**Kick-off: self-driving disinfectant fogging robot**

Hospital trusts and city health authorities are tendering for a robot that fogs wards, waiting rooms and corridors at night. It drives a mapped route by itself, so no one has to stand in the fog. We plan 300 a year.

**Work**
- Carry 26 litres (27 kg payload), so one fill lasts the night. Fog up to 2 litres an hour, dry enough not to wet furniture.
- Release the fog at least 1.2 m above the floor, to all sides.
- Run 5 hours from a 24 V battery at the middle fog setting, drawing 144 W on average.
- Drive at 0.3 m/s, full, up 5 degree ramps and over 10 mm door sills. Stop before a stair edge, forwards or backwards.

**Limits**
- Turn on the spot inside a 600 mm circle; stand no taller than 1.6 m.
- Weigh no more than 50 kg empty.
- Survive a 100 N pull at its top by someone who grabs it.

**Conditions**
- Hypochlorous acid and chlorine dioxide solutions, inside and as settled fog. A failed liquid control must not wet the electrics.
- Emergency stop to ISO 13850, within reach of a person standing at the controls.
- Hospital technicians change the battery on site with hand tools, and drain the robot without tipping it.

**Interface**
- Our charging dock is fixed: two sprung contacts 137 and 163 mm above the floor, 20 N each, 29.4 V, 7 A.

**Money**
- Factory cost below 6,000 euros. Tooling for the whole robot below 80,000 euros, since tenders may not repeat.

**Means**
- We have a general machine and sheet-metal shop, a paint line, printers and an assembly hall. Regular suppliers cover castings, forgings, extrusions, springs, rubber, all common plastics processes, gears, circuit boards and glass.

## Design

## Loads and energy

1. **Design mass 77 kg.** The 50 kg limit plus 27 kg of liquid gives 755 N. A 5 degree ramp takes 755 × sin 5° = 66 N, and rolling at 2% takes 15 N, so the wheels must push with 81 N.
2. **Battery 24 V, 40 Ah.** 144 W × 5 h = 720 Wh = 24 V × 30 Ah, but a 30 Ah pack has nothing left over for ageing. 56 round cells of 5 Ah, seven in series and eight abreast, hold 24 × 40 = 960 Wh; at 70 g each they make up 3.9 kg of the pack's 5. Aged to 80%, they still give 768 Wh, so fog making must be frugal.

## Dry fog on a small battery

3. **Ultrasonic discs make the fog.** An air nozzle needs a compressor; at 300 W the pack would last 3.2 h. A sealed module with six discs takes 110 W at 34 V through a step-up converter. A float valve keeps 28 mm of liquid over the discs.
4. **The tank stands above the fog basin and feeds it by gravity.** In the chassis it would lower the centre of gravity. But 26 litres on a 244 mm radius stand 139 mm deep, out of the 190 mm between base plate and lidar plate, and the wheels and battery need that room.
5. **The fog pipe runs up through the middle of the tank.** Beside it, within the same 376 mm, an 80 mm pipe leaves a 296 mm tank, 40 mm off centre and 378 mm tall. The pipe passes an 84 mm tunnel with 2 mm to spare all round. Four tubes rise outward at 6 degrees, so condensate runs back.
6. **Wetted parts are PP, HDPE, PVC, silicone and 316 stainless, with EPDM and FKM seals.** The feed valve's plunger is ferritic 430FR, because its coil must draw it.
7. **Liquid faults end outside the electrics.** The feed valve shuts without current, and an upper float cuts its supply. An overflow runs down a closed pipe to the floor. The blower breathes through a duct from the rear panel, so fog cannot return into the drum.

## Keeping both tyres on the floor

8. **Two driven wheels on the centre line, four castors.** The robot turns about its own axis; a steered front wheel with a fixed axle at the back would swing it in a wider circle.
9. **Each drive wheel shares a rocker with its front castor.** On a rigid chassis, front castors on a 10 mm sill lift the axle line by 10 × 193/338 = 5.7 mm, and both tyres hang free. The rocker turns about 5 degrees each way. With a tyre on a narrow sill and the castors down it needs 10/145 + 5.6/257, or 5.2 degrees, so the rubber buffer just touches.
10. **A small spring strut on each rocker.** It presses with (78 − 64) × 1.8 = 25 N, which holds the body down on its rear castors. A stronger spring would take load from the tyres.
11. **Direct-drive hub motors.** Each wheel needs 81 × 0.07/2 = 2.8 N m; the motor is rated at 4 N m and peaks at 10. At 245 degrees a second a 140 mm tyre runs at 0.3 m/s, so no reducer is needed. Each tyre carries about 160 N, 29 mm outside its carrier. That is 4.6 N m, or 13 MPa in the flatted 16 mm axle. The 20 mm pivot runs in two composite bushes.

## Seeing past its own frame

12. **A 32 mm slot round the whole body for the lidar.** Four 32 mm aluminium posts carry everything above. The lidar stands 165 mm ahead of the axle, so the front posts leave it a clear view of 116 degrees to each side. A lidar on top would miss low obstacles and stand in the fog.
13. **Five tilted cliff sensors, three ahead and two astern,** see the floor 80 mm before the leading castors. From 0.3 m/s at 0.75 m/s² the robot stops in 60 mm.

## A column people will grab

14. **A folded steel spine carries the screen head.** Its section is 110 × 18 mm in 2 mm sheet, with a modulus of 364 mm³. Held only at its foot, a 100 N pull at the screen's middle makes 100 × 747/364 = 205 MPa, too near the 235 MPa yield. Two screws tie it to the drum 590 mm up, which leaves 100 × 496/364 = 136 MPa.
15. **The stop button stands on the back of the head, 990 mm up.** Two break contacts drop two relays in series, which feed wheels and atomiser.

## Covers without expensive moulds

16. **The tooling budget rules out injection moulds for the large covers.** They are vacuum formed over one-sided tools, or bent hot from sheet. The tank is rotomoulded, which gives a closed vessel with its tunnel in one piece. Only two small panels are injection moulded.

## Making

- **Laser cut, some folded:** base plate, deck, cradles, castor arms, towers and spine in S235; lidar plate, board tray and most brackets in aluminium 5052. These need one sheet thickness and open bends.
- **Milled or turned:** wheel carriers and pivot blocks, for bush and pin seats; posts, pins, pipe collar, filler neck and cap.
- **Vacuum formed, 3 mm (drum 4 mm):** base shell, front shell, rear shoulder, drum and tank cover in ABS; basin in PP. All need draft and rounded edges.
- **Bent hot:** skirt, tank shell, rear cover, light ring, camera window.
- **Printed in PA12:** charge block, speaker holder, blower cowl, stop pod.
- **Sawn PVC:** fog pipe, outlet tubes, downpipe.
- **Bought:** hub motors, castors, struts, battery, driver, computer, lidar, camera, touch screen, atomiser, valves, blower, switches.

## Cables and hoses

- The motor leads hang in free loops, so the rockers can move.
- Five leads cross the lidar slot in one sleeve at the back, and unplug above the deck.
- Drain and overflow are 8 mm silicone hose.

## Assembly and service

1. Fit cliff sensors, rockers, struts, cradles and castors to the base plate.
2. Add battery, skirt, electronics tray and base shell, then the lidar plate with its sensors.
3. Plug the rising leads and screw on the deck with its board and spine.
4. Add light ring, basin and lid.
5. Fit front shell, screen, drum, rear shoulder and panels.
6. Lower the tank; its valve opens on the feed stem. Push in the fog pipe.

For a battery change, take off the rear cover and free its leads, unplug the pack, take off the rear battery stop, and pull the pack out by its strap. The tank stays in place.

## Check against the brief

- **26 litres, 27 kg:** met, with about 25 litres in the tank, up to the filler neck, and 2 in the basin. At 2 litres an hour the tank lasts 25/2 = 12.5 h, a whole night.
- **2 litres an hour, dry:** to be tested.
- **Outlets above 1.2 m:** met, 1,222 mm, on four sides.
- **5 hours at 144 W:** to be tested. At the middle setting the pack's 960 Wh last 6.7 h when new, and 5.3 h when aged to 80%, without holding brakes off. At full fog, 190 W, a new pack lasts 5 h.
- **0.3 m/s and 5 degree ramp:** motor torque met. Grip of about 0.3 is needed; to be tested on damp floors.
- **10 mm sill:** to be tested. I estimate a grip of 0.5 when rolling and 0.67 from rest, which a wet floor may not give. A tread with more grip, or more load on the tyres, has to be worked out.
- **Mapped route:** to be tested, also with fog in front of lidar and camera.
- **Stair edge:** 60 mm stop against 80 mm sight, but only 34 mm after a change of direction, until the castors have swung round; to be tested. So for the first 200 mm after each change of direction, eight times the castors' trail, the controller must hold it to 0.15 m/s, which stops in 0.15²/1.5 = 15 mm. At full speed the 20 mm to spare leave 0.02/0.3 = 0.07 s for sensor, computer and driver to react; their delay must be added up.
- **600 mm circle:** met, about 520 mm over the charge contacts.
- **Height 1.6 m:** met, 1,232 mm.
- **50 kg empty:** to be tested by weighing. The specified mass is 48 kg: the pieces add up to 47.5, and the leads come on top. Brakes, bumper and a wider frame must share the last 2 kg.
- **100 N at the top:** missed. The spine holds, with 100 × 586/364 = 161 MPa for a pull at the head's top edge, but its tie block, glued to the drum, then takes at least 100 × 837/251 = 333 N, and that joint must be calculated. The empty robot tips over first: even at the screen's middle, 100 × 1.09 = 109 N m stands against at best 471 × 0.19 = 89 N m, and about 471 × 0.145 = 68 N m over castors that have swung inward. The fog pipe ends 1.23 m up, little higher than its outlets need; 150 mm more would raise the moment of a pull at the top from 123 to 138 N m. Even with ballast up to the 50 kg limit, the robot needs 100 × 1.23/491 = 0.25 m to every tipping edge. Outriggers on castors like these would swing out to 250 + 2 × 24 + 37 = 335 mm, past the 300 mm of the turning circle, so the buyer must settle which limit can move. Sills, the tyres' grip and the cliff sensors' sight must then be worked out for the wider stance. A pull on the fog pipe, which is only a push fit in its socket, is to be tested.
- **Chemicals, and electrics kept dry:** to be tested. The 430FR plunger resists chlorine solutions less than 316 does; if it pits, it needs a coating or a diaphragm.
- **ISO 13850:** missed. The button is within reach, but the head hides it from someone at the screen. A second button must go on the front, under the screen. There the column is 33 mm deep, and the switch alone takes 34 mm; on a pod like the rear one its head would stand 269 mm from the axis, ahead of the 254 mm skirt, and meet a wall first. A shorter switch or a deeper column has to be worked out. The stop function is to be tested.
- **Battery change:** missed. The pack comes out to the rear with hand tools, but the rear cover's four leads must come free first, and as drawn they let it back by less than 50 mm. They need more length, and plugs within reach of the hatch; where both can lie, clear of the other leads behind the pack, has to be worked out.
- **Draining:** met without tipping the robot, but about 3 mm stays in the basin, and 5 mm in the tank, which lifts off.
- **Dock:** heights met, 137 and 163 mm. The contacts push with 2 × 20 = 40 N, more than the 15 N of rolling drag, so the motors must hold 40 × 0.07/2 = 1.4 N m each during charging until the wheels have brakes.
- **Cost and tooling:** not costed; a parts list priced for 300 a year, with the work of making and assembly, must show under 6,000 euros, and tool prices under 80,000. Formed covers, hot-bent sheet and the rotomoulded tank serve them.

Weak spots, and what they need:
- The high tank makes the robot easy to tilt. By estimate, a push of 26 N at the screen lifts the rear castors when empty, and 45 N when full. Whatever widens the stance must bear on the frame, not on the rockers, to stop this too.
- No brake holds a stopped robot on a ramp. Each hub motor needs a spring-applied brake: 66 × 0.07/2 = 2.3 N m only holds the robot, and stopping it on the way down at 0.75 m/s² takes (66 + 77 × 0.75) × 0.07/2 = 4.3 N m. Room in the 40 mm hub and grip on the ramp must be checked. An aged pack has 768 − 720 = 48 Wh over, so to hold them off for 5 h both brakes together may draw 9.6 W.
- The overflow has no catch tray. A float valve that leaks lifts the upper float, and the robot must then call staff at once. A feed valve that stays open shows only if the robot shuts it while fogging and the lower float fails to drop. So the robot must do this once a night, at full fog: the float needs 8 mm less liquid, which is 0.27 litres or 8 minutes. If it has not dropped after 15, the robot must stop fogging and call staff to lift off the tank, whose own valve then shuts. Both faults in one night still wet the floor, so a second shut-off valve or a catch tray must be designed before release.
- There is no bumper and only one stop button. A bumper round the skirt must trip the stop relays, yet let the dock's contacts reach their plates. The 600 mm circle leaves it at most 300 − 254 = 46 mm of give, so a 60 mm stop is too long: the robot must brake at more than 0.3²/(2 × 0.046) = 0.98 m/s², and the grip for that is to be tested.

## Not yet safe among patients

The wider stance, the wheel brakes, the bumper, the front stop button, the second shut-off valve or catch tray, and the rear cover's longer leads with their plugs are not in the model that follows. All of them hold up its release.

design.py (build123d, millimetres) builds the pieces and their assembly, and ends with product, the parts list, where each made piece names the folder of its shop programs. Its other words: bodies: what moves as one, the first standing still; joins: how the copies of a body hold; joints: a tree, each at 0 in the pose drawn; holds_by: the pair that keeps a setting, or hand, or load; stops: copies that meet at the end of a range; loops: pins that close a linkage; rolls: how it runs on the floor; springs: their two ends; cables: drawn only; order: each copy with the way it comes from, and how far; show: about six seconds of the product at work; comes_out: pulls right out; along: threaded on before the wire is fixed; in_place: wound, tied or threaded where it sits; carries: the load of its use; yearly: how many are made in a year; spec: the ratings, loads, sizes and flows of such a product; drives: what moves each axis; tools: tool points with their payload. Part 1 of 5:

FILE: design.py
"""Autonomous disinfectant fogging robot: a round two-wheel chassis, a screen column, a 26 litre tank and a fog pipe."""

import functools
import math

from build123d import *

# The screen faces -y. An azimuth counts from the front toward +x. The covers are drawn about the robot's axis, at their heights above the floor.

# ---- Covers of the chassis
BASE_R = 253.5
WALL = 3  # of all formed and rolled covers
DRAFT = 1.1  # of the drum-shaped covers
SKIRT_Z0, SKIRT_Z1 = 82, 132
DIP_Z, DIP_FOOT, DIP_MOUTH, DIP_R = 112, 64, 112, 40  # the white shell dips over each wheel: half widths and blend
SLOT_Z0, SLOT_Z1 = 298, 330  # lidar slot
LIP_R, LIP_EDGE = 244, 6
RIB_AT, RIB_W, RIB_H, RIB_TOP = 56, 27, 1.2, 264
MOON, MOON_T = [(0, 224, 42), (42, 252, 90), (65, 287, 6)], 2  # half-moon window: x, z, radius
HATCH_HALF, HATCH_Z0, HATCH_Z1, HATCH_CORNER = 112, 103, 272, 12  # rear cover
SEAM, BUTT = 0.3, 0.1  # gaps: between neighbouring covers, and in a butt joint or under a sawn rim
INLAY = 0.2  # cement gap round a window
RING_Z1 = 358  # top of the light ring

# ---- Shoulder, column and head
BARREL_KNEE, BARREL_BLEND, BARREL_LEAN = 480, 2000, 3.1  # the barrel stands upright to its knee, then leans in
FLANK = [(275, 398, 0), (243, 460, 42), (142, 464, 90), (100, 625, 600), (70, 790, 520), (102, 975, 500), (121, 1045, 150), (121, 1176, 26)]  # outline from the front: x, z, radius
FLANK_DRAFT, RIDGE_R, WAIST_Z = 1.5, 8, 780
FACE_Y, FACE_Z, FACE_LEAN = -195.5, 1020, 19.5  # lower edge of the screen's face
CHIN_LEAN, CHIN_R = 50, 12
RIM_Y, HEAD_DEPTH, BACK_KNEE_R = -178, 22, 15  # back of the column; back of the head behind its face
BACK_Y, BACK_Z0 = -190, 870  # the head's back is let into the column, so that the tank lifts past it
SPLIT_Y = -50  # seam between front shell and rear shoulder
WELL_R = 201.5
SHOULDER_TAPE, SHOULDER_TAPE_Z = (6, 4.5), (440, 485)  # seal against settled fog
SCREEN_W, SCREEN_H, SCREEN_CORNER, SCREEN_UP = 216, 123, 5, 70  # SCREEN_UP: its middle, along the face
STRIP_W, STRIP_Z0, STRIP_Z1 = 14, 553, 898
BEZEL_D, BEZEL_Z = 56, 393
GRILLE_AT, GRILLE_Z, GRILLE_ROWS, GRILLE_PITCH, GRILLE_RISE, GRILLE_HOLE = 46, 408, (5, 7, 9, 7, 5), 6.2, 8, 3
PORT_UP, PORT_DEPTH, PORT_D = 100, 14, 8  # service port in the head's side

# ---- Drum, tank and fog pipe
DRUM_R, DRUM_Z1, DRUM_WALL, DRUM_EDGE = 201, 605, 4, 7
DRUM_MOUTH = 150  # radius
TANK_R, TANK_Z1, COVER_H, COVER_EDGE = 188, 879, 15, 10
PIPE_D, PIPE_WALL = 80, 2
COLLAR_D, COLLAR_TOP_D, COLLAR_H, COLLAR_RIM, COLLAR_SCREW_R, COLLAR_NOTCH, COLLAR_SEAT = 108, 86, 21, 7, 48.5, 8, 4
HUB_D, HUB_Z0, HUB_H, HUB_EDGE = 96, 1185, 45, 6
TUBE_D, TUBE_WALL, TUBE_RISE, TUBE_Z, TUBE_FROM, TUBE_TO = 20, 1.5, 6, 1201, 35, 203  # TUBE_Z: where the tubes' axes meet
DECK_R, DECK_T = 252.5, 3
DECK_Z = SLOT_Z1 + DECK_T

CLEAR = {3: 3.4, 4: 4.5, 5: 5.5, 6: 6.6, 8: 9}  # ISO 273 medium
PILOT = {2.9: 2.3, 4.2: 3.3}  # for thread-forming screws
PLATE_R, PLATE_Z, PLATE_T = 247, 100, 5
PLATE_TOP = PLATE_Z + PLATE_T
BAY_X, BAY_Y, BAY_STEP, LEAD_X, LEAD_HALF = 138, (-90, 82), (180, 38), 111, 24  # wheel bays, and the notches for the motors' leads; the plate behind BAY_STEP stops the rocker
NOTCH = [(53, -PLATE_R), (53, -120, 8), (134, -120, 8), (134, -143, 4), (148, -143, 4), (148, -158, 4), (PLATE_R, -158), (PLATE_R, -PLATE_R)]  # round each front castor's arm, and before its cliff sensor
POST_X, POST_Y, POST_AF, POST_L, POST_STUD, POST_TAP = 92, 102, 16, 94, 14, 16
TRAY_R, TRAY_HALF, TRAY_T = 236, 120, 2
TRAY_Z = PLATE_TOP + POST_L
TRAY_TOP = TRAY_Z + TRAY_T
LIDAR_PLATE_T = 3
LIDAR_PLATE_Z = SLOT_Z0 - LIDAR_PLATE_T
SLOT_H, SPACER_D = SLOT_Z1 - SLOT_Z0, 32
SLEEVE_BORE, SLEEVE_SPIGOT, SLEEVE_UP, RISER = 23, 28, 11, (0, 165)
BLOCK_T = 12  # the bonded blocks that carry the covers
SKIRT_BLOCKS, SKIRT_SCREW_R = (0, 58, -58, 122, -122, 144, -144), 235
SHELL_BLOCKS, SHELL_SCREW_R = (56, -56, 136, -136), 232
# The upper covers come off while the deck stays on the chassis: rear panel and rear shoulder by screws from behind, then drum and front shell by screws from above.
SHOULDER_BLOCKS, SHOULDER_SCREW_R, SHOULDER_FOOT, SHOULDER_POST_R = (28, -28, 60, -60), 188, 9, 220
BLOCK_NOSE, BLOCK_LIP, REAR_SCREW_UP = 24, 4, 12  # a block's nose backs the shell above the light ring, and its lip centres the ring
DRUM_BLOCKS, DRUM_SCREW_R, DRUM_FOOT, DRUM_PLAY = (100, -100, 140, -140), 216, 17, 1.5  # DRUM_PLAY: inside the LED hoop, so that the drum goes down clear of the spine
BATTERY, HOOP_L, HOOP_FLANGE, HOOP_SCREW = (160, 240, 88), 88, 25, (97, 30)
HOOP_GAP, BATTERY_PAD, PAD_Y = 3, (30, 10, 4), 24  # beside and above the pack, the pads are squeezed by a quarter
STRAP, STRAP_T, STRAP_Z = (66, 32, 20), 1.5, 52  # the pack's pull strap: wide, deep, high
STOP_W, STOP_LEG, STOP_SCREW, STOP_SET = 110, 30, (40, 139), 4
LEAD_CLIP_Y, LEAD_CLIP_Z, LEAD_CLIP_ARM, SPINE_CLIP_Y, SPINE_CLIP_Z = -112, 4.2, 10, -203.5, (560, 860)
SHEET, SHEET_R = 2, 2  # folded brackets: thickness and inner radius

# ---- Running gear
WHEEL_D, WHEEL_W, WHEEL_X, HUB_CAP_D = 140, 40, 205, 82
AXLE_D, AXLE_FLATS, AXLE_OUT, AXLE_GRIP = 16, 14, 65, 0.3
CARRIER_T, CARRIER_X = 32, 160
CARRIER_Z = WHEEL_D / 2 - AXLE_FLATS / 2 + AXLE_GRIP
CAP_T, CAP_L, CAP_SCREW_Y = 6, 48, 16
CRADLE_W, CRADLE_H, CRADLE_T, CRADLE_FLOOR, CRADLE_SLOPE, CRADLE_HALF, CRADLE_BOLT = 44, 61, 3, 80, 60, 141, (11, 129)
CASTOR_X, CASTOR_Y, CASTOR_D, CASTOR_W, CASTOR_TRAIL = 94, 169, 75, 25, 24
CASTOR_PLATE, CASTOR_HOLES, CASTOR_HUB, CASTOR_RACE, CASTOR_RACE_H, CASTOR_SHEET, CASTOR_AXLE = (77, 67, 3), (61.5, 51.5), 32, 50, 9, 2.5, 8

# ---- Rockers: all
# Each drive wheel shares a rocker with the front castor on its side, and follows the floor by 10 mm each way.
# A spring strut on each castor arm presses with 25 N: that holds the body down on its rear castors, and leaves the tyres their grip. It damps the return from a sill.
PIVOT_Y, PIVOT_Z, PIVOT_D, PIVOT_PLAY, END_PLAY = -64, 155, 20, 0.04, 0.3
PIN_HEAD, PIN_SPIGOT, SPIGOT_PLAY, PIVOT_TAP = (30, 4), (16, 28), 0.03, 18
BUSH_OD, BUSH_OVERSIZE, BUSH_L, BUSH_FLANGE, BUSH_T = 23, 0.06, 11.5, 30, 1.5
PIVOT_BLOCK, PIVOT_LIP, PIVOT_SCREW_Y = (30, 40, 68), 4, 11  # its lip lies on the bay's edge, and squares the wheel
NOSE_Y, NOSE_Z, TAIL_Y, TAIL_T = -114, (124, 181), 70, 15
ARM_T, ARM_BEND_R, ARM_BEND_Y, ARM_END_Y, ARM_PAD = 8, 10, (-192, -152), -91, (63, 78)
ARM_FRONT_Z, ARM_THROAT_Z, ARM_THROAT_R = 152, 131, 10
ARM_HOLE_Y, ARM_SCREW_Z, ARM_DOWEL_Z, DOWEL = -103, (132, 173), (142, 163), (6, 16)
BUFFER_D, BUFFER_FACE_D, BUFFER_H, BUFFER_SEAT, BUFFER_Y = 20, 17, 10, 2.8, 56
JOURNAL_L = CARRIER_T + 2 * BUSH_T + END_PLAY
PIVOT_X = CARRIER_X - JOURNAL_L / 2  # outer face of the pivot block
STRUT_Y, STRUT_Z, STRUT_L, STRUT_STROKE, STRUT_EYE, STRUT_BARREL, STRUT_ROD = -160, 142, 100, 24, (16, 8.1, 22), (15, 12), 5
SPRING_WIRE, SPRING_D, SPRING_COILS, SPRING_FREE, SPRING_FITTED = 1.8, 20, 10, 78, 64  # 1.8 N/mm
STRUT_BOLT, STRUT_BOLT_HEAD, STRUT_BOLT_THREAD, STRUT_HOLE = (8, 25), (13, 5.5), (6, 11, 2.6), 6.1  # shoulder screw ISO 7379
TOWER_T, TOWER_W, TOWER_SCREW_Z, TOWER_TAP = 5, 24, 115, 14

LIDAR_Y, LIDAR_D, LIDAR_DROP, LIDAR_BASE_H, LIDAR_HEAD_H, LIDAR_SCREW = -165, 76, 19, 22, 25, (21, 21)
MOUNT_HALF, MOUNT_FLANGE, MOUNT_Y, MOUNT_SCREW = 44, 73, (-38, 40), (61, 24)
CAMERA, CAMERA_Y, CAMERA_Z, CAMERA_SCREW_X = (80, 20, 20), -218, 261, 22.5
PROBE_D, PROBE_FACE_D, PROBE_L, BEZEL_L, BEZEL_SINK = 22, 25, 16, 18, 6
# The cliff sensors look outward and see the floor 80 mm or more before the leading castors, ahead and astern; the robot stops in 60 mm.
CLIFF_FRONT_Y, CLIFF_TILT, CLIFF_FOOT, CLIFF_KNEE, CLIFF_TAB, CLIFF_UP, CLIFF_BARREL, CLIFF_PORT = -166, 30, (44, 22), 17, (24, 30), 18, (12, -8, 30), 20
COMPUTER, COMPUTER_X, DRIVER, DRIVER_X, CASE_SCREW = (110, 150, 46), 162, (97, 150, 31), -160, (40, 62)
JACK, JACK_Z, COMPUTER_JACKS, DRIVER_JACKS = (10, 5, 9), 16, (range(-42, 37, 13), range(-45, 47, 13)), ((-20, 5, 32), (10,))  # sockets: along the front and the back of each case
GYRO, GYRO_Y, GYRO_SCREW_X = (44, 30, 14), -54, 16
BOARD_T, BOARD_CORNER, BOARD_HOLE, BOARD_EDGE, STANDOFF_D, STANDOFF_L = 1.6, 3, 3.2, 5, 4.2, 12
POWER_BOARD, POWER_AT = (150, 140), (0, 38, TRAY_Z + STANDOFF_L)
POWER_PLUGS = {"battery": (62, 47), "charge": (62, 23), "drive": (-62, 47), "spray": (-62, 14), "switch": (62, -38), "stop": (-62, -34), "bus": (62, -8), "computer": (20, -62), "lidar": (-48, -62)}
SPRAY_BOARD, SPRAY_AT = (64, 120), (150, 0, SLOT_Z1 + STANDOFF_L)
SPRAY_PLUGS = {"riser": (-4, 52), "converter": (-22, 34), "lid": (-22, 0), "bus": (-22, -24), "screen": (-22, -40), "ring": (22, -8), "strip": (22, -24), "sonar": (4, -53)}
CONVERTER, CONVERTER_X, CONVERTER_SCREW_Y = (58, 74, 32), -142, 43
HOOD_X, HOOD_HALF, HOOD_H, HOOD_SLOPE, HOOD_ROOF, HOOD_FOOT, HOOD_STUD = 113, 57, 76, 10, (62, 132), 26, (98, 40)  # over the spray board; it sheds inward, on to the deck
CHARGE_Z, CHARGE_BLOCK, CHARGE_FACE, CHARGE_PLATE, CHARGE_PITCH, CHARGE_STUD_X = 150, (76, 54), 2, (64, 18, 2), 26, 22
NUT_H = 3.2  # ISO 4032 M4
REAR_PROBE_AT, REAR_PROBE_Z, HATCH_SCREW_AT, HATCH_SCREW_Z = 14, 232, 23.5, (152, 250)
HATCH_MID = (HATCH_Z0 + HATCH_Z1) / 2
LED_HOOP_R, LED_HOOP_T, LED_TAPE, LED_PORT = 239.7, 1.5, (10, 2), 6
SPINE_HALF, SPINE_Y, SPINE_DEEP, SPINE_TOP, SPINE_SCREWS = 55, -214, 18, 925, [(x, z) for x in (-32, 32) for z in (890, 912)]
# Two screws tie the spine to a block at the top of the drum, which braces the column. TIE_HOLE leaves the drum room to grow with heat.
TIE_X, TIE_Z, TIE_BLOCK_W, TIE_GRIP, TIE_HOLE, TIE_TENON, TIE_WAY, TIE_LEAD_IN = (-32, 32), 590, 98, 20, 5, 9, 16, 1
FOOT_T, FOOT_R, FOOT_HALF, FOOT_SCREWS = 6, (202.5, 236), 80, [(-26, -225), (26, -225), (-69, -206), (69, -206)]
# The 7 inch screen goes in from the front. Its glass lies on a face gasket, whose squeeze of a third is set by the head blocks.
SCREEN_BODY, SCREEN_PLAY, SCREEN_GLASS, SCREEN_DEEP, SCREEN_SCREW, SCREEN_JACKS = (176, 106), 1, 1.8, 13, (78, 42), (-61, 61, 73)
SCREEN_SEAL_T, SCREEN_GAP = 3, 2
BRACKET_HALF, BRACKET_TAIL, BRACKET_TOP, BRACKET_Z0, BRACKET_FLOAT, BACK_STANDOFF = 106, 46, 152, 878, 4, 6  # BRACKET_FLOAT: up and down on the spine, to follow the shell
BRACKET_T, BRACKET_R = 3, 3  # the bracket carries a push at the head into the spine
STOP_UP, STOP_POD, STOP_HOLE, STOP_WAY, STOP_TRAVEL = -16, (48, 16), 16.2, 32, 4  # the emergency stop stands on the back of the head, 990 above the floor
HEAD_BLOCKS, HEAD_BLOCK, BACK_SCREWS = [(-45, 143), (45, 143), (-98, 48), (98, 48)], (30, 16), [(-78, 141), (78, 141), (-36, STOP_UP), (36, STOP_UP)]
SPEAKER_W, SPEAKER_PITCH, SPEAKER_DEEP, SPEAKER_R, HOLDER = 52, 42, 32, 237, (66, 56)
PANEL, PANEL_Z, PANEL_Y, PANEL_WALL, PANEL_CORNER, PANEL_BLOCK = (140, 112), 532, 204, 2.5, 12, (21, 6, 14)  # PANEL_BLOCK: past its screw, short of it, and deep
POWER_BUTTON, POWER_HOLE, PANEL_SCREWS, PANEL_BOSS, PANEL_DRAFT = (0, -19), 19.5, [(0, 43), (0, -43)], 8, 1.5  # on the panel, from its middle
VENTS, VENT, VENT_PITCH = 9, (24, 6), 8
DRUM_PORTS, DRUM_PORT_Z, DRUM_PORT, FOOT_NOTCH, HOSE_NOTCH = (90, -90), 353, (28, 33), (20, 11), (36, 72)  # wide and high; all are open below, so that the drum lifts off

# ---- Tank and atomiser: all
INNER_R, INNER_TOP, INNER_WALL, INNER_EDGE, ROOF_STEP = 183.5, 866, 4, 12, (58, 4)  # ROOF_STEP: radius and depth, under the collar's screws
SUMP_R, SUMP_Z, TUNNEL_R, TUNNEL_WAIST_Z, TUNNEL_DRAFT = 148, 570, 42, 716, 2
KEY_Y, KEY_Z, KEY_D, KEY_PLAY = -146, 574, 40, 1  # a lug on the sump enters a notch in the drum before the tank's valve meets its stem
TANK_FEET, TANK_FOOT_R, TANK_FOOT_H, BOSS_D, SHELL_GAP = 5, 112, 12, 30, 2  # set down, the tank stands on its feet with its valve 6 mm clear
HANDLE_X, HANDLE_FLANGE, HANDLE_DISH, HANDLE_WALL, HANDLE_SCREW, BAIL_D, BAIL_REACH = 122, (76, 150, 2), (64, 100, 11), 2, (-24, 66), 8, 38
RIVET_NUT_UPSET = 3.7  # setting it in the tank's wall draws the nut's thread and closed end up by this much
RIVET_NUT, RIVET_NUT_HEAD, RIVET_NUT_THREAD = (7, 19 - RIVET_NUT_UPSET), (10, 1), (RIVET_NUT_UPSET - 17, RIVET_NUT_UPSET - 9)
FILLER_Y, NECK_D, NECK_BORE = 118, 88, 77
FILLER_FLANGE, FILLER_Z0, FILLER_GASKET_T, FILLER_GAP = 100, 852, 4, 2.7  # the cover presses a gasket on to the flange, so that spills stay outside
FILLER_THREAD, FILLER_PITCH, FILLER_RELIEF, FILLER_HEAD, FILLER_CAP_L, FILLER_SEAL, FILLER_SEAL_SEAT = 64, 3, (59.6, 4), (80, 5), 17, (71.4, 65, 4), (71, 3)
GRIP_D, GRIP_BAR, GRIP_DEEP, GRIP_CORNER, FILLER_VENT = 53, 8, 18, 5, 2
GAUGE_W, GAUGE_Z, GAUGE_TICKS = 8, (640, 840), 5
BACKING_D, BACKING_T = 116, 8
BASIN_R, BASIN_Z0, BASIN_Z1, BASIN_DRAFT, BASIN_EDGE, BASIN_FLANGE_R = 112, 350, 515, 3, 12, 140
DRIVER_NOTCH = 16  # in lid and flange over each deck screw, so that the deck comes off with the basin on it
LID_T, LID_GAP, LID_SCREW_R, BASIN_POST_D, BASIN_POST_NECK, BASIN_POST_TAP = 10, 2, 129, 12, 8, 12
GASKET_R, GASKET_T = (115.5, 124.8), 3  # the posts set its squeeze to a third
LID_Z = BASIN_Z1 + LID_GAP
LID_TOP = LID_Z + LID_T
SOCKET_D, SOCKET_SPIGOT, SOCKET_BORE, SOCKET_FLOOR, SOCKET_H, SEAL_CORD, SEAL_UP = 94, 84, 74, 3, 38, 2.5, 30
# The float valve keeps the liquid 28 mm over the discs, and their jets have 73 mm of room under the baffle. The level switch stops them at 20 mm, and shuts the feed valve at 48 mm.
FOGGER, FOGGER_Z, FOGGER_EAR, BAFFLE, BAFFLE_T, BAFFLE_Z = (140, 76, 37), 358, 2, (192, 96), 3, 496
SPLASH_W, SPLASH_Y, SPLASH_SLOPE, SPLASH_R = 68, (56, 96), 45, 10  # the baffle's tongue, between the jets and the blower
HANGER_X, HANGER_D, HANGER_NECK, HANGER_TAP = 80, 18, 16, 12
# The liquid passes the tank's self-closing valve and strainer, the feed valve, which is shut unless the robot fogs, and the float valve.
VALVE, VALVE_STEM_D, VALVE_STEM_UP, VALVE_PIVOT, VALVE_SWING = (-25, -72), 10, 9, (-10, -73), 10
VALVE_SHANK, VALVE_THREAD_Z, VALVE_TOP = (15, 12.4), (9, 15), 25  # the shank's flats clock the float in the lid
STEM_BORE, STEM_CORD, STEM_GROOVE, TANK_VALVE_D, GROMMET_HOLE = 10.2, 2, (13.3, 2.7), 19, 25
FEED_Z, FEED_FOOT, FEED_SCREW_Y, FEED_SEAL_Z, FEED_AXIS_Z, FEED_SEAT_X, FEED_PLUNGER, FEED_STROKE = (6, 35), 11, 18, 10, 26, -6, (6, 24), 2
# Drain and overflow leave by the basin's wall. The drain runs to a cock in a niche of the rear shoulder, whose tail pulls out over a bucket; with the feed valve open it empties the tank too.
# The overflow draws from under the liquid, so that no fog gets out, and runs down a closed pipe to the floor. The deck drains into the same pipe.
DRAIN_AT, DRAIN_Z, OVERFLOW_AT, OVERFLOW_Z, OVERFLOW_END, DIP_TUBE = -164, 376, -127, 460, 84, (12.5, 9.5, 10, 53)  # DIP_TUBE: its diameters, and its ends below the spout
SPOUT_HOLE, SPOUT_BORE, SPOUT_SEAT, SPOUT_NECK, SPOUT_DIP, SPOUT_WASHER = 12.5, 6, -5.6, 8, (16, 21), (18, 3)
BARB, HOSE_D, HOSE_BORE, HOSE_BEND = (8.4, 14), 12, 8, 24
COCK_Z, COCK_SHANK, COCK_OUTLET, COCK_BARREL = 390, 9, 13, (18, 20)
NICHE_R, NICHE_HALF, NICHE_Z, NICHE_WALL, NICHE_DRAFT, NICHE_GAP = 210, 24, 360, 2.5, 2, 0.6  # NICHE_HALF in degrees
NICHE_MOUTH, NICHE_SCREW, NICHE_LEG = (96, 368, 419), (21, 220), (9, 37)  # half width, sill and top; degrees from the back, and radius; diameter and height
DOWNPIPE_R, DOWNPIPE_D, DOWNPIPE_WALL, DOWNPIPE_Z, DECK_DRAIN, DOWNPIPE_SEAL = 158, 32, 1.8, (96, 327), 27, (34, 4)
JUNCTION, JUNCTION_X, JUNCTION_SCREW_Y, SOCKET_PITCH, M12_PLUG, DECK_JUNCTION = (26, 76, 16), 108, 31, 30, (14.5, 34), (-149, 178)
LEVEL_SWITCH, LEVEL_FLOAT, LEVEL_TRAVEL, GLAND = (58, 64), (-90, 18), 8, (62, -64)  # LEVEL_FLOAT: its top from the lid, and its height
BLOWER_Y, BLOWER_SIDE, BLOWER_T, BLOWER_PITCH, BLOWER_FLANGE, BLOWER_BORE, BLOWER_HUB, BLOWER_STRUT = 84, 60, 25, 50, 4, 57, 31, 3  # 60 x 25 fan: 3.5 l/s through the four tubes
# A cowl and a well in the rear panel join the blower to the open air, so that the basin's air never meets the electrics in the drum.
COWL, COWL_WALL, COWL_CORNER, COWL_RIM, COWL_SCREW_X, COWL_EAR, COWL_LEAD = (80, 72, 39), 2, 6, 4, 46, (10, 7), (-16, 8, 3.2)  # COWL_LEAD: y, z and size of the hole for the blower's lead
COWL_GASKET_T, COWL_GAP, DUCT, DUCT_RIM, DUCT_GASKET_T, DUCT_GAP = 3, 2, (80, 35), 5, 5, 3.6
PIPE_Z0, HUB_SOCKET = LID_TOP + SOCKET_FLOOR, 9


# ---------------------------------------------------------------- helpers
UP = (Align.CENTER, Align.CENTER, Align.MIN)
DOWN = (Align.CENTER, Align.CENTER, Align.MAX)


def tan(degrees):
    return math.tan(math.radians(degrees))


def polar(azimuth, r):
    return (r * math.sin(math.radians(azimuth)), -r * math.cos(math.radians(azimuth)))


def around(azimuth, r=0, z=0):
    """A place on the robot whose -y points outward."""
    return Location((*polar(azimuth, r), z), (0, 0, azimuth))


def facing(azimuth, r=0, z=0):
    """An upright plane that looks outward."""
    return Plane(around(azimuth, r, z) * Plane.XZ.location)


def rounded(corners):
    """A face through corners (u, v) or (u, v, radius)."""
    with BuildSketch(mode=Mode.PRIVATE) as outline:
        with BuildLine():
            Polyline([c[:2] for c in corners], close=True)
        make_face()
        for u, v, radius in (c for c in corners if len(c) > 2 and c[2] > 0):
            fillet(outline.vertices().sort_by_distance((u, v, 0))[0], radius)
    face = outline.face()
    return face if face.normal_at().Z > 0 else -face


def both_sides(half):
    """The corners of a symmetric outline from those of its right half."""
    return [*half, *[(-c[0], *c[1:]) for c in reversed(half) if c[0]]]


def turned(corners):
    """A solid of revolution about z through corners (r, z) or (r, z, radius), with its seam at the back."""
    with BuildPart(mode=Mode.PRIVATE) as solid:
        with BuildSketch(Plane.YZ):
            add(rounded(corners))
        revolve(axis=Axis.Z)
    return solid.part


def fan(azimuth, half):
    """A symmetric outline (u, z, radius) on the base's skin, drawn toward the axis so that its edges stand square to a round wall."""
    with BuildPart(mode=Mode.PRIVATE) as wedge:
        for r in (BASE_R - 45, BASE_R + 10):
            with BuildSketch(facing(azimuth, r)):
                add(rounded(both_sides([(c[0] * r / BASE_R, *c[1:]) for c in half])))
        loft(ruled=True)
    return wedge.part


def cup(r, z0, z1, edge, wall=0):
    """A drafted drum with a rounded top edge; with a wall, the room inside it."""
    foot = z0 - 1 if wall else z0
    return turned([(0, foot), (r - wall + (z0 - foot) * tan(DRAFT), foot), (r - wall - (z1 - wall - z0) * tan(DRAFT), z1 - wall, edge - wall), (0, z1 - wall)])


def drafted(outline, high, angle, edge):
    """A moulded tub that widens upward from its outline, with a rounded floor edge."""
    with BuildPart(mode=Mode.PRIVATE) as tub:
        extrude(outline, amount=high, dir=(0, 0, 1))
        floor = Plane.XY.offset(outline.bounding_box().center().Z)
        draft(tub.faces().filter_by(Plane.XY, reverse=True), floor, -angle)
        fillet(tub.edges().group_by(Axis.Z)[0], edge)
    return tub.part


def ring(outer_d, inner_d, z0, z1, edge=0):
    """A tube or, with no inner diameter, a rod; its outer edges are chamfered by edge."""
    a, b = inner_d / 2, outer_d / 2
    return turned([(a, z0), (b - edge, z0), (b, z0 + edge), (b, z1 - edge), (b - edge, z1), (a, z1)] if edge else [(a, z0), (b, z0), (b, z1), (a, z1)])


def folded(points, t, radius):
    """The section of a folded strip: one face runs through the points, and the metal lies to their left."""
    p = [Vector(*q) for q in points]
    ways = [(b - a).normalized() for a, b in zip(p, p[1:])]
    near, far = [], []
    for q, before, after in zip(p, [ways[0], *ways], [*ways, ways[-1]]):
        left, turn = Vector(0, 0, 1).cross(before + after) / (1 + before.dot(after)), before.cross(after).Z
        bent = abs(turn) > 1e-6
        near.append((q.X, q.Y, bent * (radius + t * (turn > 0))))
        far.append((q.X + t * left.X, q.Y + t * left.Y, bent * (radius + t * (turn < 0))))
    return rounded([*near, *reversed(far)])


def four(x, y, at=(0, 0)):
    return [(at[0] + i * x, at[1] + j * y) for i in (1, -1) for j in (-1, 1)]


def circle_of(count, r):
    return [polar(360 * k / count, r) for k in range(count)]


def board_holes(size, at=(0, 0)):
    return four(size[0] / 2 - BOARD_EDGE, size[1] / 2 - BOARD_EDGE, at)


def pierce(d, places):
    """Round holes in the sketch that is being drawn."""
    with BuildSketch(mode=Mode.PRIVATE) as holes:
        with Locations(*places):
            Circle(d / 2)
    return holes.sketch


def down_at(x, y, z):
    """The place of a screw or nut that bears on an underside."""
    return Location((x, y, z), (180, 0, 0))


# ---------------------------------------------------------------- covers of the chassis
def base_r(z):
    return BASE_R - (z - SKIRT_Z1) * tan(DRAFT)


def dip(side, less=0):
    """The tongue of the base shell over a wheel."""
    top = SKIRT_Z1 - less
    return fan(side, [(DIP_FOOT, DIP_Z - less, DIP_R), (DIP_MOUTH, top, DIP_R), (DIP_MOUTH + 15, top), (DIP_MOUTH + 15, top + 10)])


def moon(less=0):
    with BuildSketch(mode=Mode.PRIVATE) as outline:
        add(rounded(both_sides(MOON)))
        if less:
            offset(amount=-less)
    return outline.sketch


def hatch(less=0):
    return rounded(both_sides([(HATCH_HALF - less, HATCH_Z0 + less), (HATCH_HALF - less, HATCH_Z1 - less, HATCH_CORNER - less)]))


def base_drum(wall=0, foot=DIP_Z):
    """The base shell's skin with its two ribs; with a wall, the room inside it."""
    r, spread = base_r(foot), 16 - wall / 2
    with BuildPart(mode=Mode.PRIVATE) as ribs:
        for side in (-1, 1):
            with BuildSketch(Plane(around(side * RIB_AT, base_r(RIB_TOP) - 5 - wall, RIB_TOP) * Rot(90 - DRAFT, 0, 0))):
                with Locations((0, -SKIRT_Z1 + RIB_W / 2)):
                    SlotOverall(2 * SKIRT_Z1 - RIB_W + spread, RIB_W + spread, rotation=90)
            extrude(amount=8, taper=58)
        add(cup(r + RIB_H, foot, SLOT_Z0, LIP_EDGE, wall), mode=Mode.INTERSECT)
    with BuildPart(mode=Mode.PRIVATE) as drum:
        add(cup(r, foot, SLOT_Z0, LIP_EDGE, wall))
        add(ribs.part)
    return drum.part


def make_base_shell():
    with BuildPart() as below:
        Cylinder(BASE_R + 5, SKIRT_Z1, align=UP)
        for side in (-90, 90):
            add(dip(side), mode=Mode.SUBTRACT)
    with BuildPart() as shell:
        add(base_drum())
        add(base_drum(WALL), mode=Mode.SUBTRACT)
        add(below.part, mode=Mode.SUBTRACT)
        with Locations((0, 0, SLOT_Z0)):
            Cylinder(LIP_R, 4 * WALL, mode=Mode.SUBTRACT)
        with BuildSketch(facing(0)):
            add(moon())
        extrude(amount=BASE_R + 5, mode=Mode.SUBTRACT)
        with BuildSketch(facing(180)):  # battery hatch
            add(hatch())
        extrude(amount=BASE_R + 5, mode=Mode.SUBTRACT)
    return shell.part


def hoop(r, wall, z0, z1):
    """A rolled strip with its butt seam at the back."""
    with BuildPart(mode=Mode.PRIVATE) as strip:
        add(turned([(r - wall, z0), (r, z0), (r, z1), (r - wall, z1)]))
        with Locations((0, r, z0)):
            Box(BUTT, 4 * wall, z1 - z0, align=UP, mode=Mode.SUBTRACT)
    return strip.part


def make_skirt():
    with BuildPart() as skirt:
        add(hoop(BASE_R, WALL, SKIRT_Z0, SKIRT_Z1 - SEAM))
        for side in (-90, 90):
            add(dip(side, SEAM), mode=Mode.SUBTRACT)
        add(fan(180, [(HATCH_FAN + 1, HATCH_Z0), (HATCH_FAN + 1, HATCH_Z1)]), mode=Mode.SUBTRACT)  # the battery slides out here
    return skirt.part


HATCH_FAN = BASE_R * math.tan(math.asin(HATCH_HALF / BASE_R))
MOON_R = base_r(MOON[1][1] + 10)


def make_camera_window():
    with BuildPart() as window:
        with BuildSketch(facing(0)):
            add(moon(INLAY))
        extrude(amount=BASE_R + 5)
        add(hoop(MOON_R, MOON_T, SKIRT_Z1, SLOT_Z0), mode=Mode.INTERSECT)
    return window.part


def make_light_ring():
    with BuildPart() as diffuser:
        add(hoop(BASE_R, WALL, DECK_Z, RING_Z1))
    return diffuser.part


# ---------------------------------------------------------------- shoulder, column and head
FACE = Plane((0, FACE_Y, FACE_Z), x_dir=(1, 0, 0), z_dir=(0, -1, tan(FACE_LEAN)))  # the screen's face; y runs up it
BACK_KNEE_Z = FACE_Z + (RIM_Y - FACE_Y - HEAD_DEPTH / math.cos(math.radians(FACE_LEAN))) / tan(FACE_LEAN)
BODY_FOOT, BODY_TOP = RING_Z1 - 20, FLANK[-1][1] + 20


def barrel_r(z):
    return BASE_R - (min(z, BARREL_KNEE) - RING_Z1) * tan(DRAFT) - max(z - BARREL_KNEE, 0) * tan(BARREL_LEAN)


def flanks(wall=0):
    """The column's outline from the front, drawn forward with draft."""
    with BuildPart(mode=Mode.PRIVATE) as prism:
        with BuildSketch(Plane.XZ):
            add(rounded(both_sides([(FLANK[0][0], BODY_FOOT - 30), *FLANK])))
            if wall:
                offset(amount=-wall)
        extrude(amount=BASE_R + 15, taper=FLANK_DRAFT)
    return prism.part


@functools.cache
def body(wall=0):
    """The front half of shoulder, column and head; with a wall, the room inside it."""
    foot = BODY_FOOT - wall
    with BuildPart(mode=Mode.PRIVATE) as profile:
        with BuildSketch(Plane.YZ):
            chin = (FACE_Y - 80, FACE_Z - 80 / tan(CHIN_LEAN))
            add(rounded([chin, (FACE_Y, FACE_Z, CHIN_R), (FACE_Y + 220 * tan(FACE_LEAN), FACE_Z + 220), (300, FACE_Z + 220), (300, 0), (chin[0], 0)]))
            if wall:
                offset(amount=-wall, kind=Kind.INTERSECTION)
        extrude(amount=300, both=True)
    with BuildPart(mode=Mode.PRIVATE) as solid:
        add(turned([(0, foot), (barrel_r(foot) - wall, foot), (barrel_r(BARREL_KNEE) - wall, BARREL_KNEE, BARREL_BLEND - wall), (barrel_r(BODY_TOP) - wall, BODY_TOP), (0, BODY_TOP)]))
        add(profile.part, mode=Mode.INTERSECT)
        fillet([e for e in solid.edges(Select.NEW) if e.center().Z < FACE_Z + 20], CHIN_R - wall)
        add(flanks(wall), mode=Mode.INTERSECT)
        fillet([e for e in solid.edges(Select.NEW) if e.center().Y < -1 and e.center().Z > RING_Z1], RIDGE_R - wall)
    return solid.part


def behind_rim():
    """All that lies behind the front shell's trimmed rim: the tank's well, and the back of column and head."""
    with BuildPart(mode=Mode.PRIVATE) as room:
        with BuildSketch() as well:
            Circle(WELL_R)
            split(bisect_by=Plane.XZ.offset(-RIM_Y), keep=Keep.BOTTOM)
            fillet(well.vertices().group_by(Axis.Y)[0], 20)
        extrude(amount=WAIST_Z)
        with BuildSketch(Plane.YZ):
            add(rounded([(RIM_Y, WAIST_Z), (RIM_Y, BACK_KNEE_Z, BACK_KNEE_R), (RIM_Y + (BODY_TOP - BACK_KNEE_Z) * tan(FACE_LEAN), BODY_TOP), (0, BODY_TOP), (0, WAIST_Z)]))
        extrude(amount=BASE_R, both=True)
    return room.part


def grille():
    """The speaker holes, across and up from the grille's middle."""
    return [((k - (count - 1) / 2) * GRILLE_PITCH, (row - 2) * GRILLE_RISE) for row, count in enumerate(GRILLE_ROWS) for k in range(count)]


def screen_window():
    with BuildSketch(mode=Mode.PRIVATE) as window:
        RectangleRounded(SCREEN_BODY[0] + 2 * SCREEN_PLAY, SCREEN_BODY[1] + 2 * SCREEN_PLAY, SCREEN_CORNER + SCREEN_PLAY)
    return window.sketch


STRIP_MID = (STRIP_Z0 + STRIP_Z1) / 2
PORT = FACE.from_local_coords((-FLANK[-1][0], PORT_UP, -PORT_DEPTH))


def make_front_shell():
    with BuildPart() as shell:
        add(body())
        add(body(WALL), mode=Mode.SUBTRACT)
        split(bisect_by=Plane.XY.offset(RING_Z1 + BUTT), keep=Keep.TOP)
        split(bisect_by=Plane.XZ.offset(-SPLIT_Y), keep=Keep.TOP)
        add(behind_rim(), mode=Mode.SUBTRACT)
        with BuildSketch(FACE):
            with Locations((0, SCREEN_UP)):
                add(screen_window())
        extrude(amount=3 * WALL, both=True, mode=Mode.SUBTRACT)
        with BuildSketch(facing(0)):
            with Locations((0, STRIP_MID)):
                RectangleRounded(STRIP_W, STRIP_Z1 - STRIP_Z0, 5)
            with Locations((0, BEZEL_Z)):
                Circle(BEZEL_D / 2)
        extrude(amount=BASE_R + 5, mode=Mode.SUBTRACT)
        with BuildSketch(facing(GRILLE_AT, BASE_R, GRILLE_Z)):
            with Locations(*grille()):
                Circle(GRILLE_HOLE / 2)
        extrude(amount=-10, mode=Mode.SUBTRACT)
        with Locations(Location(PORT, (0, 90, 0))):
            Cylinder(PORT_D / 2, 24, mode=Mode.SUBTRACT)
    return shell.part


@functools.cache
def shoulder(wall=0):
    """The shoulder behind the seam: the front half's section at the axle, swung round the back."""
    with BuildPart(mode=Mode.PRIVATE) as sides:
        add(body(wall))
        with Locations((0, 0, BODY_FOOT - 10)):
            Box(2 * BASE_R + 20, -2 * (SPLIT_Y - 15), BARREL_KNEE + 10 - BODY_FOOT, align=UP, mode=Mode.INTERSECT)
        with Locations((0, 0, BODY_FOOT - 10)):
            Cylinder(WELL_R - 12, BARREL_KNEE, align=UP, rotation=(0, 0, 90), mode=Mode.SUBTRACT)
        revolve(sides.faces().filter_by(Plane.XZ).group_by(Axis.Y)[-1].sort_by(Axis.X)[-1], Axis.Z, 180)
    return sides.part


def niche_mouth():
    half, sill, top = NICHE_MOUTH
    return rounded(both_sides([(half, sill, 10), (half, top, 10)]))


def make_rear_shoulder():
    with BuildPart() as shell:
        add(shoulder())
        add(shoulder(WALL), mode=Mode.SUBTRACT)
        split(bisect_by=Plane.XY.offset(RING_Z1 + BUTT), keep=Keep.TOP)
        split(bisect_by=Plane.XZ.offset(-SPLIT_Y - SEAM), keep=Keep.BOTTOM)
        Cylinder(WELL_R, DRUM_Z1, align=UP, rotation=(0, 0, -90), mode=Mode.SUBTRACT)
        with BuildSketch(facing(180)):  # for the drain cock
            add(niche_mouth())
        extrude(amount=BASE_R + 5, mode=Mode.SUBTRACT)
        with Locations(*REAR_SCREW_PLACES):
            Cylinder(CLEAR[4] / 2, 4 * WALL, mode=Mode.SUBTRACT)
    return shell.part


STRIP_PLACE = Location((0, -barrel_r(STRIP_MID), STRIP_MID), (90 - BARREL_LEAN, 0, 0))


def make_light_strip():
    with BuildPart() as strip:
        with BuildSketch():
            RectangleRounded(STRIP_W - 2 * INLAY, STRIP_Z1 - STRIP_Z0 - 2 * INLAY, 5)
        extrude(amount=-WALL)
    return strip.part


def block(corners):
    """A block cut from plate in the plane of the robot's radius; x is its thickness, -y points outward."""
    with BuildPart(mode=Mode.PRIVATE) as cut:
        with BuildSketch(Plane.YZ):
            add(rounded([(-c[0], *c[1:]) for c in corners]))
        extrude(amount=BLOCK_T / 2, both=True)
    return cut.part


def bonded(r):
    """How far out a block's flat face stands when its edges touch a wall of this radius."""
    return math.sqrt(r * r - BLOCK_T * BLOCK_T / 4)


PILOT_DEEP = 16


def make_skirt_block():
    out, top = bonded(BASE_R - WALL) - SKIRT_SCREW_R, SKIRT_Z1 - PLATE_TOP
    with BuildPart() as piece:
        add(block([(-9, 0), (out, 0), (out, top - 1), (out - 0.6, top - 1), (out - 0.6, top + 4), (out - 4, top + 9), (out - 8, top + 9), (-9, top - 6)]))  # its nose centres the base shell
        Cylinder(PILOT[4.2] / 2, PILOT_DEEP, align=UP, mode=Mode.SUBTRACT)
    return piece.part


def make_shell_block():
    out, high = bonded(base_r(LIDAR_PLATE_Z) - WALL) - SHELL_SCREW_R, 24
    with BuildPart() as piece:
        add(block([(-9, 0), (out - 4, 0), (out + 4 * tan(DRAFT), -4), (out + high * tan(DRAFT), -high), (-9, -high, 6)]))
        Cylinder(PILOT[4.2] / 2, PILOT_DEEP, align=DOWN, mode=Mode.SUBTRACT)
    return piece.part


def block_nose(screw_r, play=0.4):
    """The outer corners of a block on the deck: it steps over the LED hoop, centres the light ring and backs the shell."""
    out, step, low = bonded(BASE_R - WALL) - screw_r, LED_HOOP_R - LED_HOOP_T - play - screw_r, RING_Z1 - DECK_Z
    return [(step, 0), (step, low), (out - BLOCK_LIP, low), (out - BLOCK_LIP, low - BLOCK_LIP), (out - 0.6, low - BLOCK_LIP), (out, low), (out - BLOCK_NOSE * tan(DRAFT), low + BLOCK_NOSE)]


def make_shoulder_block():  # its foot reaches into the drum's well, where a driver meets its screw from above
    post, low = SHOULDER_POST_R - SHOULDER_SCREW_R, RING_Z1 - DECK_Z
    with BuildPart() as piece:
        add(block([(-7, 0), *block_nose(SHOULDER_SCREW_R), (post + 18, low + BLOCK_NOSE), (post, low), (post, SHOULDER_FOOT, 3), (-7, SHOULDER_FOOT)]))
        Cylinder(CLEAR[4] / 2, SHOULDER_FOOT, align=UP, mode=Mode.SUBTRACT)
    return piece.part


REAR_SCREW_Z = RING_Z1 + REAR_SCREW_UP
REAR_PILOT = facing(0, barrel_r(REAR_SCREW_Z) - WALL - DRUM_SCREW_R, REAR_SCREW_Z - DECK_Z).location * Rot(-DRAFT, 0, 0)
REAR_SCREW_PLACES = [around(azimuth, DRUM_SCREW_R, DECK_Z) * REAR_PILOT * Pos(0, 0, WALL) for azimuth in DRUM_BLOCKS[2:]]


def make_drum_block():  # bonded to the drum's outside, and screwed to the deck from above
    wall, high = DRUM_R - DRUM_SCREW_R, RING_Z1 - DECK_Z + BLOCK_NOSE
    with BuildPart() as piece:
        add(block([(wall, 0), *block_nose(DRUM_SCREW_R, DRUM_PLAY), (7, high), (7, DRUM_FOOT, 2), (-7, DRUM_FOOT, 2), (-7, high), (wall - high * tan(DRAFT), high)]))
        Cylinder(CLEAR[4] / 2, DRUM_FOOT, align=UP, mode=Mode.SUBTRACT)
        with Locations(REAR_PILOT):
            Cylinder(PILOT[4.2] / 2, PILOT_DEEP, align=DOWN, mode=Mode.SUBTRACT)
    return piece.part


# The rear cover is drawn upright about the robot's axis, and leans with the base shell's draft.
HATCH_R = base_r(HATCH_MID)
HATCH_PLACE = Location((0, HATCH_R, HATCH_MID), (DRAFT / math.cos(math.radians(HATCH_SCREW_AT)), 0, 0)) * Location((0, -HATCH_R, -HATCH_MID))
HATCH_SCREWS = [(180 + side * HATCH_SCREW_AT, z) for side in (-1, 1) for z in HATCH_SCREW_Z]
REAR_PROBES = [(180 + side * REAR_PROBE_AT, REAR_PROBE_Z) for side in (-1, 1)]


def make_rear_cover():
    half = HATCH_FAN - 1
    with BuildPart() as cover:
        add(fan(180, [(half, HATCH_Z0 + 0.8), (half, HATCH_Z1 - 0.8, HATCH_CORNER + 1)]))
        add(ring(2 * HATCH_R, 2 * (HATCH_R - WALL), SKIRT_Z0, SLOT_Z0).rotate(Axis.Z, 180), mode=Mode.INTERSECT)
        add(fan(180, [(CHARGE_BLOCK[0] / 2 + 1.1, CHARGE_Z + side * (CHARGE_BLOCK[1] / 2 + 0.4), 5) for side in (-1, 1)]), mode=Mode.SUBTRACT)
        for d, places in ((CLEAR[4], HATCH_SCREWS), (PROBE_D, REAR_PROBES)):
            with Locations(*[facing(azimuth, HATCH_R, z).location for azimuth, z in places]):
                Cylinder(d / 2, 4 * WALL, mode=Mode.SUBTRACT)
    return cover.part


HATCH_BLOCK = (22, 8, 15)  # along the wall past the screw, short of it, and deep; the blocks leave 172 mm for the battery


def make_hatch_block():
    r, (past, short, deep) = HATCH_R - WALL, HATCH_BLOCK
    with BuildPart() as piece:
        with BuildSketch():
            with Locations((0, r)):
                Circle(r)
            with Locations(((past - short) / 2, 0)):
                Rectangle(past + short, 2 * deep, mode=Mode.INTERSECT)
        extrude(amount=BLOCK_T / 2, both=True)
        Cylinder(PILOT[4.2] / 2, 4 * deep, rotation=(90, 0, 0), mode=Mode.SUBTRACT)
    return piece.part


CHARGE_PLACE = HATCH_PLACE * facing(180, HATCH_R + CHARGE_FACE, CHARGE_Z).location
CHARGE_DEEP = 12
CHARGE_STUDS = four(CHARGE_STUD_X, CHARGE_PITCH / 2)


def make_charge_block():
    with BuildPart() as piece:
        with BuildSketch(Plane.XY.offset(-CHARGE_DEEP)):
            RectangleRounded(CHARGE_BLOCK[0] + 14, CHARGE_BLOCK[1] + 14, 8)
        extrude(amount=CHARGE_DEEP)
        with Locations((0, 0, -HATCH_R - CHARGE_FACE)):  # the flange lies on the cover's inside
            Cylinder(HATCH_R - WALL, 100, rotation=(90, 0, 0), mode=Mode.INTERSECT)
        with BuildSketch():
            RectangleRounded(*CHARGE_BLOCK, 5.5)
        extrude(amount=-CHARGE_DEEP)
        with Locations(*CHARGE_STUDS):
            Hole(CLEAR[4] / 2)
    return piece.part


def make_charge_plate():
    with BuildPart() as plate:
        with BuildSketch():
            RectangleRounded(*CHARGE_PLATE[:2], 3)
            add(pierce(4, [(-CHARGE_STUD_X, 0), (CHARGE_STUD_X, 0)]), mode=Mode.SUBTRACT)
        extrude(amount=CHARGE_PLATE[2])
    return plate.part


# ---------------------------------------------------------------- frame
POSTS = four(POST_X, POST_Y)
CASTORS = four(CASTOR_X, CASTOR_Y)

CASTOR_SCREWS = [p for at in CASTORS for p in four(CASTOR_HOLES[1] / 2, CASTOR_HOLES[0] / 2, at)]
REAR_CASTOR_SCREWS = [at for at in CASTOR_SCREWS if at[1] > 0]
CLIFF_PLACES = [Location((x, y, PLATE_TOP), (0, 0, 180 * (y > 0))) for x, y in (*four(CARRIER_X, CRADLE_BOLT[1]), (0, CLIFF_FRONT_Y))]
CLIFF_BOLTS = [(place.position.X + way * CRADLE_BOLT[0], place.position.Y) for place in CLIFF_PLACES for way in (1, -1)]  # the first eight hold the cradles too
CLIFF_PORTS = [tuple((place * Pos(0, -CLIFF_KNEE - CLIFF_UP / math.cos(math.radians(CLIFF_TILT)) - PLATE_T / 2 * tan(CLIFF_TILT))).position)[:2] for place in CLIFF_PLACES]
PIVOT_SCREWS = [(way * (PIVOT_X - PIVOT_BLOCK[0] / 2), PIVOT_Y + y) for way in (1, -1) for y in (PIVOT_SCREW_Y, -PIVOT_SCREW_Y)]
BATTERY_SCREWS = [*four(*HOOP_SCREW), *four(*STOP_SCREW)]
DOWNPIPE = polar(OVERFLOW_AT, DOWNPIPE_R)


def make_base_plate():
    (front, back), (step_x, step_y) = BAY_Y, BAY_STEP
    bay = [(PLATE_R + 5, back), (step_x, back, 4), (step_x, step_y, 4), (BAY_X, step_y, 4), (BAY_X, LEAD_HALF, 4), (LEAD_X, LEAD_HALF, 10), (LEAD_X, -LEAD_HALF, 10), (BAY_X, -LEAD_HALF, 4), (BAY_X, front, 4), (PLATE_R + 5, front)]
    with BuildPart() as plate:
        with BuildSketch():
            Circle(PLATE_R)
            for side in (1, -1):
                for corners in (bay, NOTCH):
                    add(rounded([(side * c[0], *c[1:]) for c in corners]), mode=Mode.SUBTRACT)
            for d, places in ((5, REAR_CASTOR_SCREWS + BATTERY_SCREWS), (CLIFF_PORT, CLIFF_PORTS), (CLEAR[6], CLIFF_BOLTS), (CLEAR[8], POSTS + PIVOT_SCREWS), (DOWNPIPE_D + 0.4, [DOWNPIPE]),
                              (5, [polar(a, SKIRT_SCREW_R) for a in SKIRT_BLOCKS])):
                add(pierce(d, places), mode=Mode.SUBTRACT)
        extrude(amount=PLATE_T)
    return plate.part


CLIFF_TAB_PLACE = Location((0, -CLIFF_KNEE, 0), (-CLIFF_TILT, 0, 0))
CLIFF_EYE = CLIFF_TAB_PLACE * Pos(0, -CLIFF_UP)


def make_cliff_bracket():
    tip = (CLIFF_TAB_PLACE * Pos(0, -CLIFF_TAB[1])).position
    with BuildPart() as bracket:
        with BuildSketch(Plane.YZ):
            add(folded([(tip.Y, tip.Z), (-CLIFF_KNEE, 0), (0, 0)], SHEET, SHEET_R))
        extrude(amount=CLIFF_TAB[0] / 2, both=True)
        with BuildSketch():
            RectangleRounded(*CLIFF_FOOT, 3)
        extrude(amount=SHEET)
        with Locations((CRADLE_BOLT[0], 0), (-CRADLE_BOLT[0], 0)):
            Hole(CLINCH_HOLE[6] / 2)
        with Locations(CLIFF_EYE):
            Cylinder(CLIFF_BARREL[0] / 2 + 0.25, 4 * SHEET, mode=Mode.SUBTRACT)
    return bracket.part


def make_downpipe():
    with BuildPart() as pipe:
        add(ring(DOWNPIPE_D, DOWNPIPE_D - 2 * DOWNPIPE_WALL, *DOWNPIPE_Z))
    return pipe.part


def flat_ring(outer_d, inner_d, t):
    with BuildPart(mode=Mode.PRIVATE) as washer:
        with BuildSketch():
            Circle(outer_d / 2)
            Circle(inner_d / 2, mode=Mode.SUBTRACT)
        extrude(amount=t)
    return washer.part


def make_downpipe_seal():  # closed-cell EPDM, squeezed by a quarter under the deck
    return flat_ring(DOWNPIPE_SEAL[0], DECK_DRAIN, DOWNPIPE_SEAL[1])


POST_RELIEF = (6.2, 3)


def make_frame_post():
    neck, width = POST_RELIEF
    with BuildPart() as post:
        with BuildSketch():
            RegularPolygon(POST_AF / 2, 6, major_radius=False)
        extrude(amount=POST_L + POST_STUD)
        corner, top = POST_AF / 2 + 2, POST_L + POST_STUD
        add(turned([(0, POST_TAP + 6), (3.4, POST_TAP + 4), (3.4, POST_TAP), (4, POST_TAP), (4, 0), (corner, 0), (corner, POST_L), (neck / 2, POST_L), (neck / 2, POST_L + width), (4, POST_L + width), (4, top - 1), (3, top), (0, top)]), mode=Mode.INTERSECT)
    return post.part


def make_deck_post():
    with BuildPart() as post:
        add(ring(SPACER_D, 8, 0, SLOT_H, 0.5))
    return post.part


def make_riser_sleeve():
    bore, spigot, out, top = SLEEVE_BORE / 2, SLEEVE_SPIGOT / 2, SPACER_D / 2, SLOT_H + SLEEVE_UP  # it stands above the deck, and keeps drips out of the chassis
    with BuildPart() as sleeve:
        add(turned([(bore, -3), (spigot - 0.5, -3), (spigot, -2.5), (spigot, 0), (out, 0), (out, SLOT_H), (spigot, SLOT_H), (spigot, top - 0.5), (spigot - 0.5, top), (bore, top)]))
    return sleeve.part


def make_battery_hoop():
    x, z = BATTERY[0] / 2 + HOOP_GAP, BATTERY[2] + HOOP_GAP
    with BuildPart() as strap:
        with BuildSketch(Plane.XZ):
            add(folded([(-x - SHEET - HOOP_FLANGE, 0), (-x, 0), (-x, z), (x, z), (x, 0), (x + SHEET + HOOP_FLANGE, 0)], SHEET, SHEET_R))
        extrude(amount=HOOP_L / 2, both=True)
        with Locations(*four(*HOOP_SCREW)):
            Cylinder(CLEAR[5] / 2, 4 * SHEET, mode=Mode.SUBTRACT)
    return strap.part


def make_battery_pad():
    with BuildPart() as pad:
        with BuildSketch():
            RectangleRounded(*BATTERY_PAD[:2], 3)
        extrude(amount=BATTERY_PAD[2])
    return pad.part


def make_battery_stop():
    with BuildPart() as stop:
        with BuildSketch(Plane.YZ):
            add(folded([(0, STOP_LEG), (0, 0), (STOP_LEG, 0)], SHEET, SHEET_R))
        extrude(amount=STOP_W / 2, both=True)
        with BuildSketch():  # it is set against the pack
            with Locations(*[(side * STOP_SCREW[0], STOP_SCREW[1] - BATTERY[1] / 2) for side in (1, -1)]):
                SlotCenterToCenter(STOP_SET, CLEAR[5], rotation=90)
        extrude(amount=SHEET, mode=Mode.SUBTRACT)
    return stop.part


CASE_SCREWS = [*four(*CASE_SCREW, (COMPUTER_X, 0)), *four(*CASE_SCREW, (DRIVER_X, 0)), (GYRO_SCREW_X, GYRO_Y), (-GYRO_SCREW_X, GYRO_Y)]
MOTOR_LEAD_X, CLINCH_HOLE = LEAD_X + 7, {4: 5.4, 6: 8.7}
LEAD_CLIP_SCREWS = [(way * (MOTOR_LEAD_X + LEAD_CLIP_ARM), LEAD_CLIP_Y) for way in (1, -1)]
POWER_STANDOFFS, SPRAY_STANDOFFS = board_holes(POWER_BOARD, POWER_AT), board_holes(SPRAY_BOARD, SPRAY_AT)


def make_board_tray():
    with BuildPart() as tray:
        with BuildSketch() as outline:
            Circle(TRAY_R)
            Rectangle(2 * TRAY_R + 10, 2 * TRAY_HALF, mode=Mode.INTERSECT)
            fillet([v for v in outline.vertices() if abs(v.Y) > 1], 12)
            for d, places in ((CLEAR[8], POSTS), (CLEAR[3], CASE_SCREWS), (STANDOFF_D, POWER_STANDOFFS), (CLINCH_HOLE[4], LEAD_CLIP_SCREWS), (DOWNPIPE_D + 2, [DOWNPIPE])):
                add(pierce(d, places), mode=Mode.SUBTRACT)
        extrude(amount=TRAY_T)
    return tray.part


MOUNT_SCREWS = four(*MOUNT_SCREW, (0, LIDAR_Y))


def make_lidar_plate():
    with BuildPart() as plate:
        with BuildSketch():
            Circle(LIP_R - 0.5)
            for d, places in ((LIDAR_D + 4, [(0, LIDAR_Y)]), (CLEAR[8], POSTS), (SLEEVE_SPIGOT + 0.6, [RISER]), (DOWNPIPE_D + 0.6, [DOWNPIPE]), (CLEAR[4], MOUNT_SCREWS), (5, [polar(a, SHELL_SCREW_R) for a in SHELL_BLOCKS])):
                add(pierce(d, places), mode=Mode.SUBTRACT)
        extrude(amount=LIDAR_PLATE_T)
    return plate.part


def make_sensor_mount():
    x, floor, front = MOUNT_HALF + SHEET, -LIDAR_DROP - SHEET, CAMERA_Y - LIDAR_Y
    eye = CAMERA_Z - LIDAR_PLATE_Z
    with BuildPart() as mount:
        with BuildSketch(Plane.XZ.offset(-MOUNT_Y[1])):
            add(folded([(-MOUNT_FLANGE, -SHEET), (-x, -SHEET), (-x, floor), (x, floor), (x, -SHEET), (MOUNT_FLANGE, -SHEET)], SHEET, SHEET_R))
        extrude(amount=MOUNT_Y[1] - MOUNT_Y[0])
        with BuildSketch(Plane.YZ):  # tongue for the camera
            add(folded([(front + SHEET, eye - 9), (front + SHEET, floor), (MOUNT_Y[0], floor)], SHEET, SHEET_R))
        extrude(amount=MOUNT_HALF - 10, both=True)
        with Locations(*four(*MOUNT_SCREW)):
            Hole(CLINCH_HOLE[4] / 2)
        with Locations(*four(*LIDAR_SCREW)):
            Hole(CLEAR[3] / 2)
        with Locations(*[Location((side * CAMERA_SCREW_X, front, eye), (90, 0, 0)) for side in (1, -1)]):
            Cylinder(CLEAR[3] / 2, 4 * SHEET, mode=Mode.SUBTRACT)
    return mount.part


LID_SCREWS = circle_of(6, LID_SCREW_R)
CONVERTER_STUDS = [(CONVERTER_X, side * CONVERTER_SCREW_Y) for side in (1, -1)]
HOOD_STUDS = [(HOOD_STUD[0], side * HOOD_STUD[1]) for side in (1, -1)]
COVER_SCREWS, NICHE_SCREWS = [polar(a, SHOULDER_SCREW_R) for a in SHOULDER_BLOCKS], [polar(180 + side * NICHE_SCREW[0], NICHE_SCREW[1]) for side in (1, -1)]
DRUM_SCREWS = [polar(a, DRUM_SCREW_R) for a in DRUM_BLOCKS]
DECK_JUNCTION_PLACE = around(*DECK_JUNCTION, DECK_Z) * Rot(0, 0, 90)
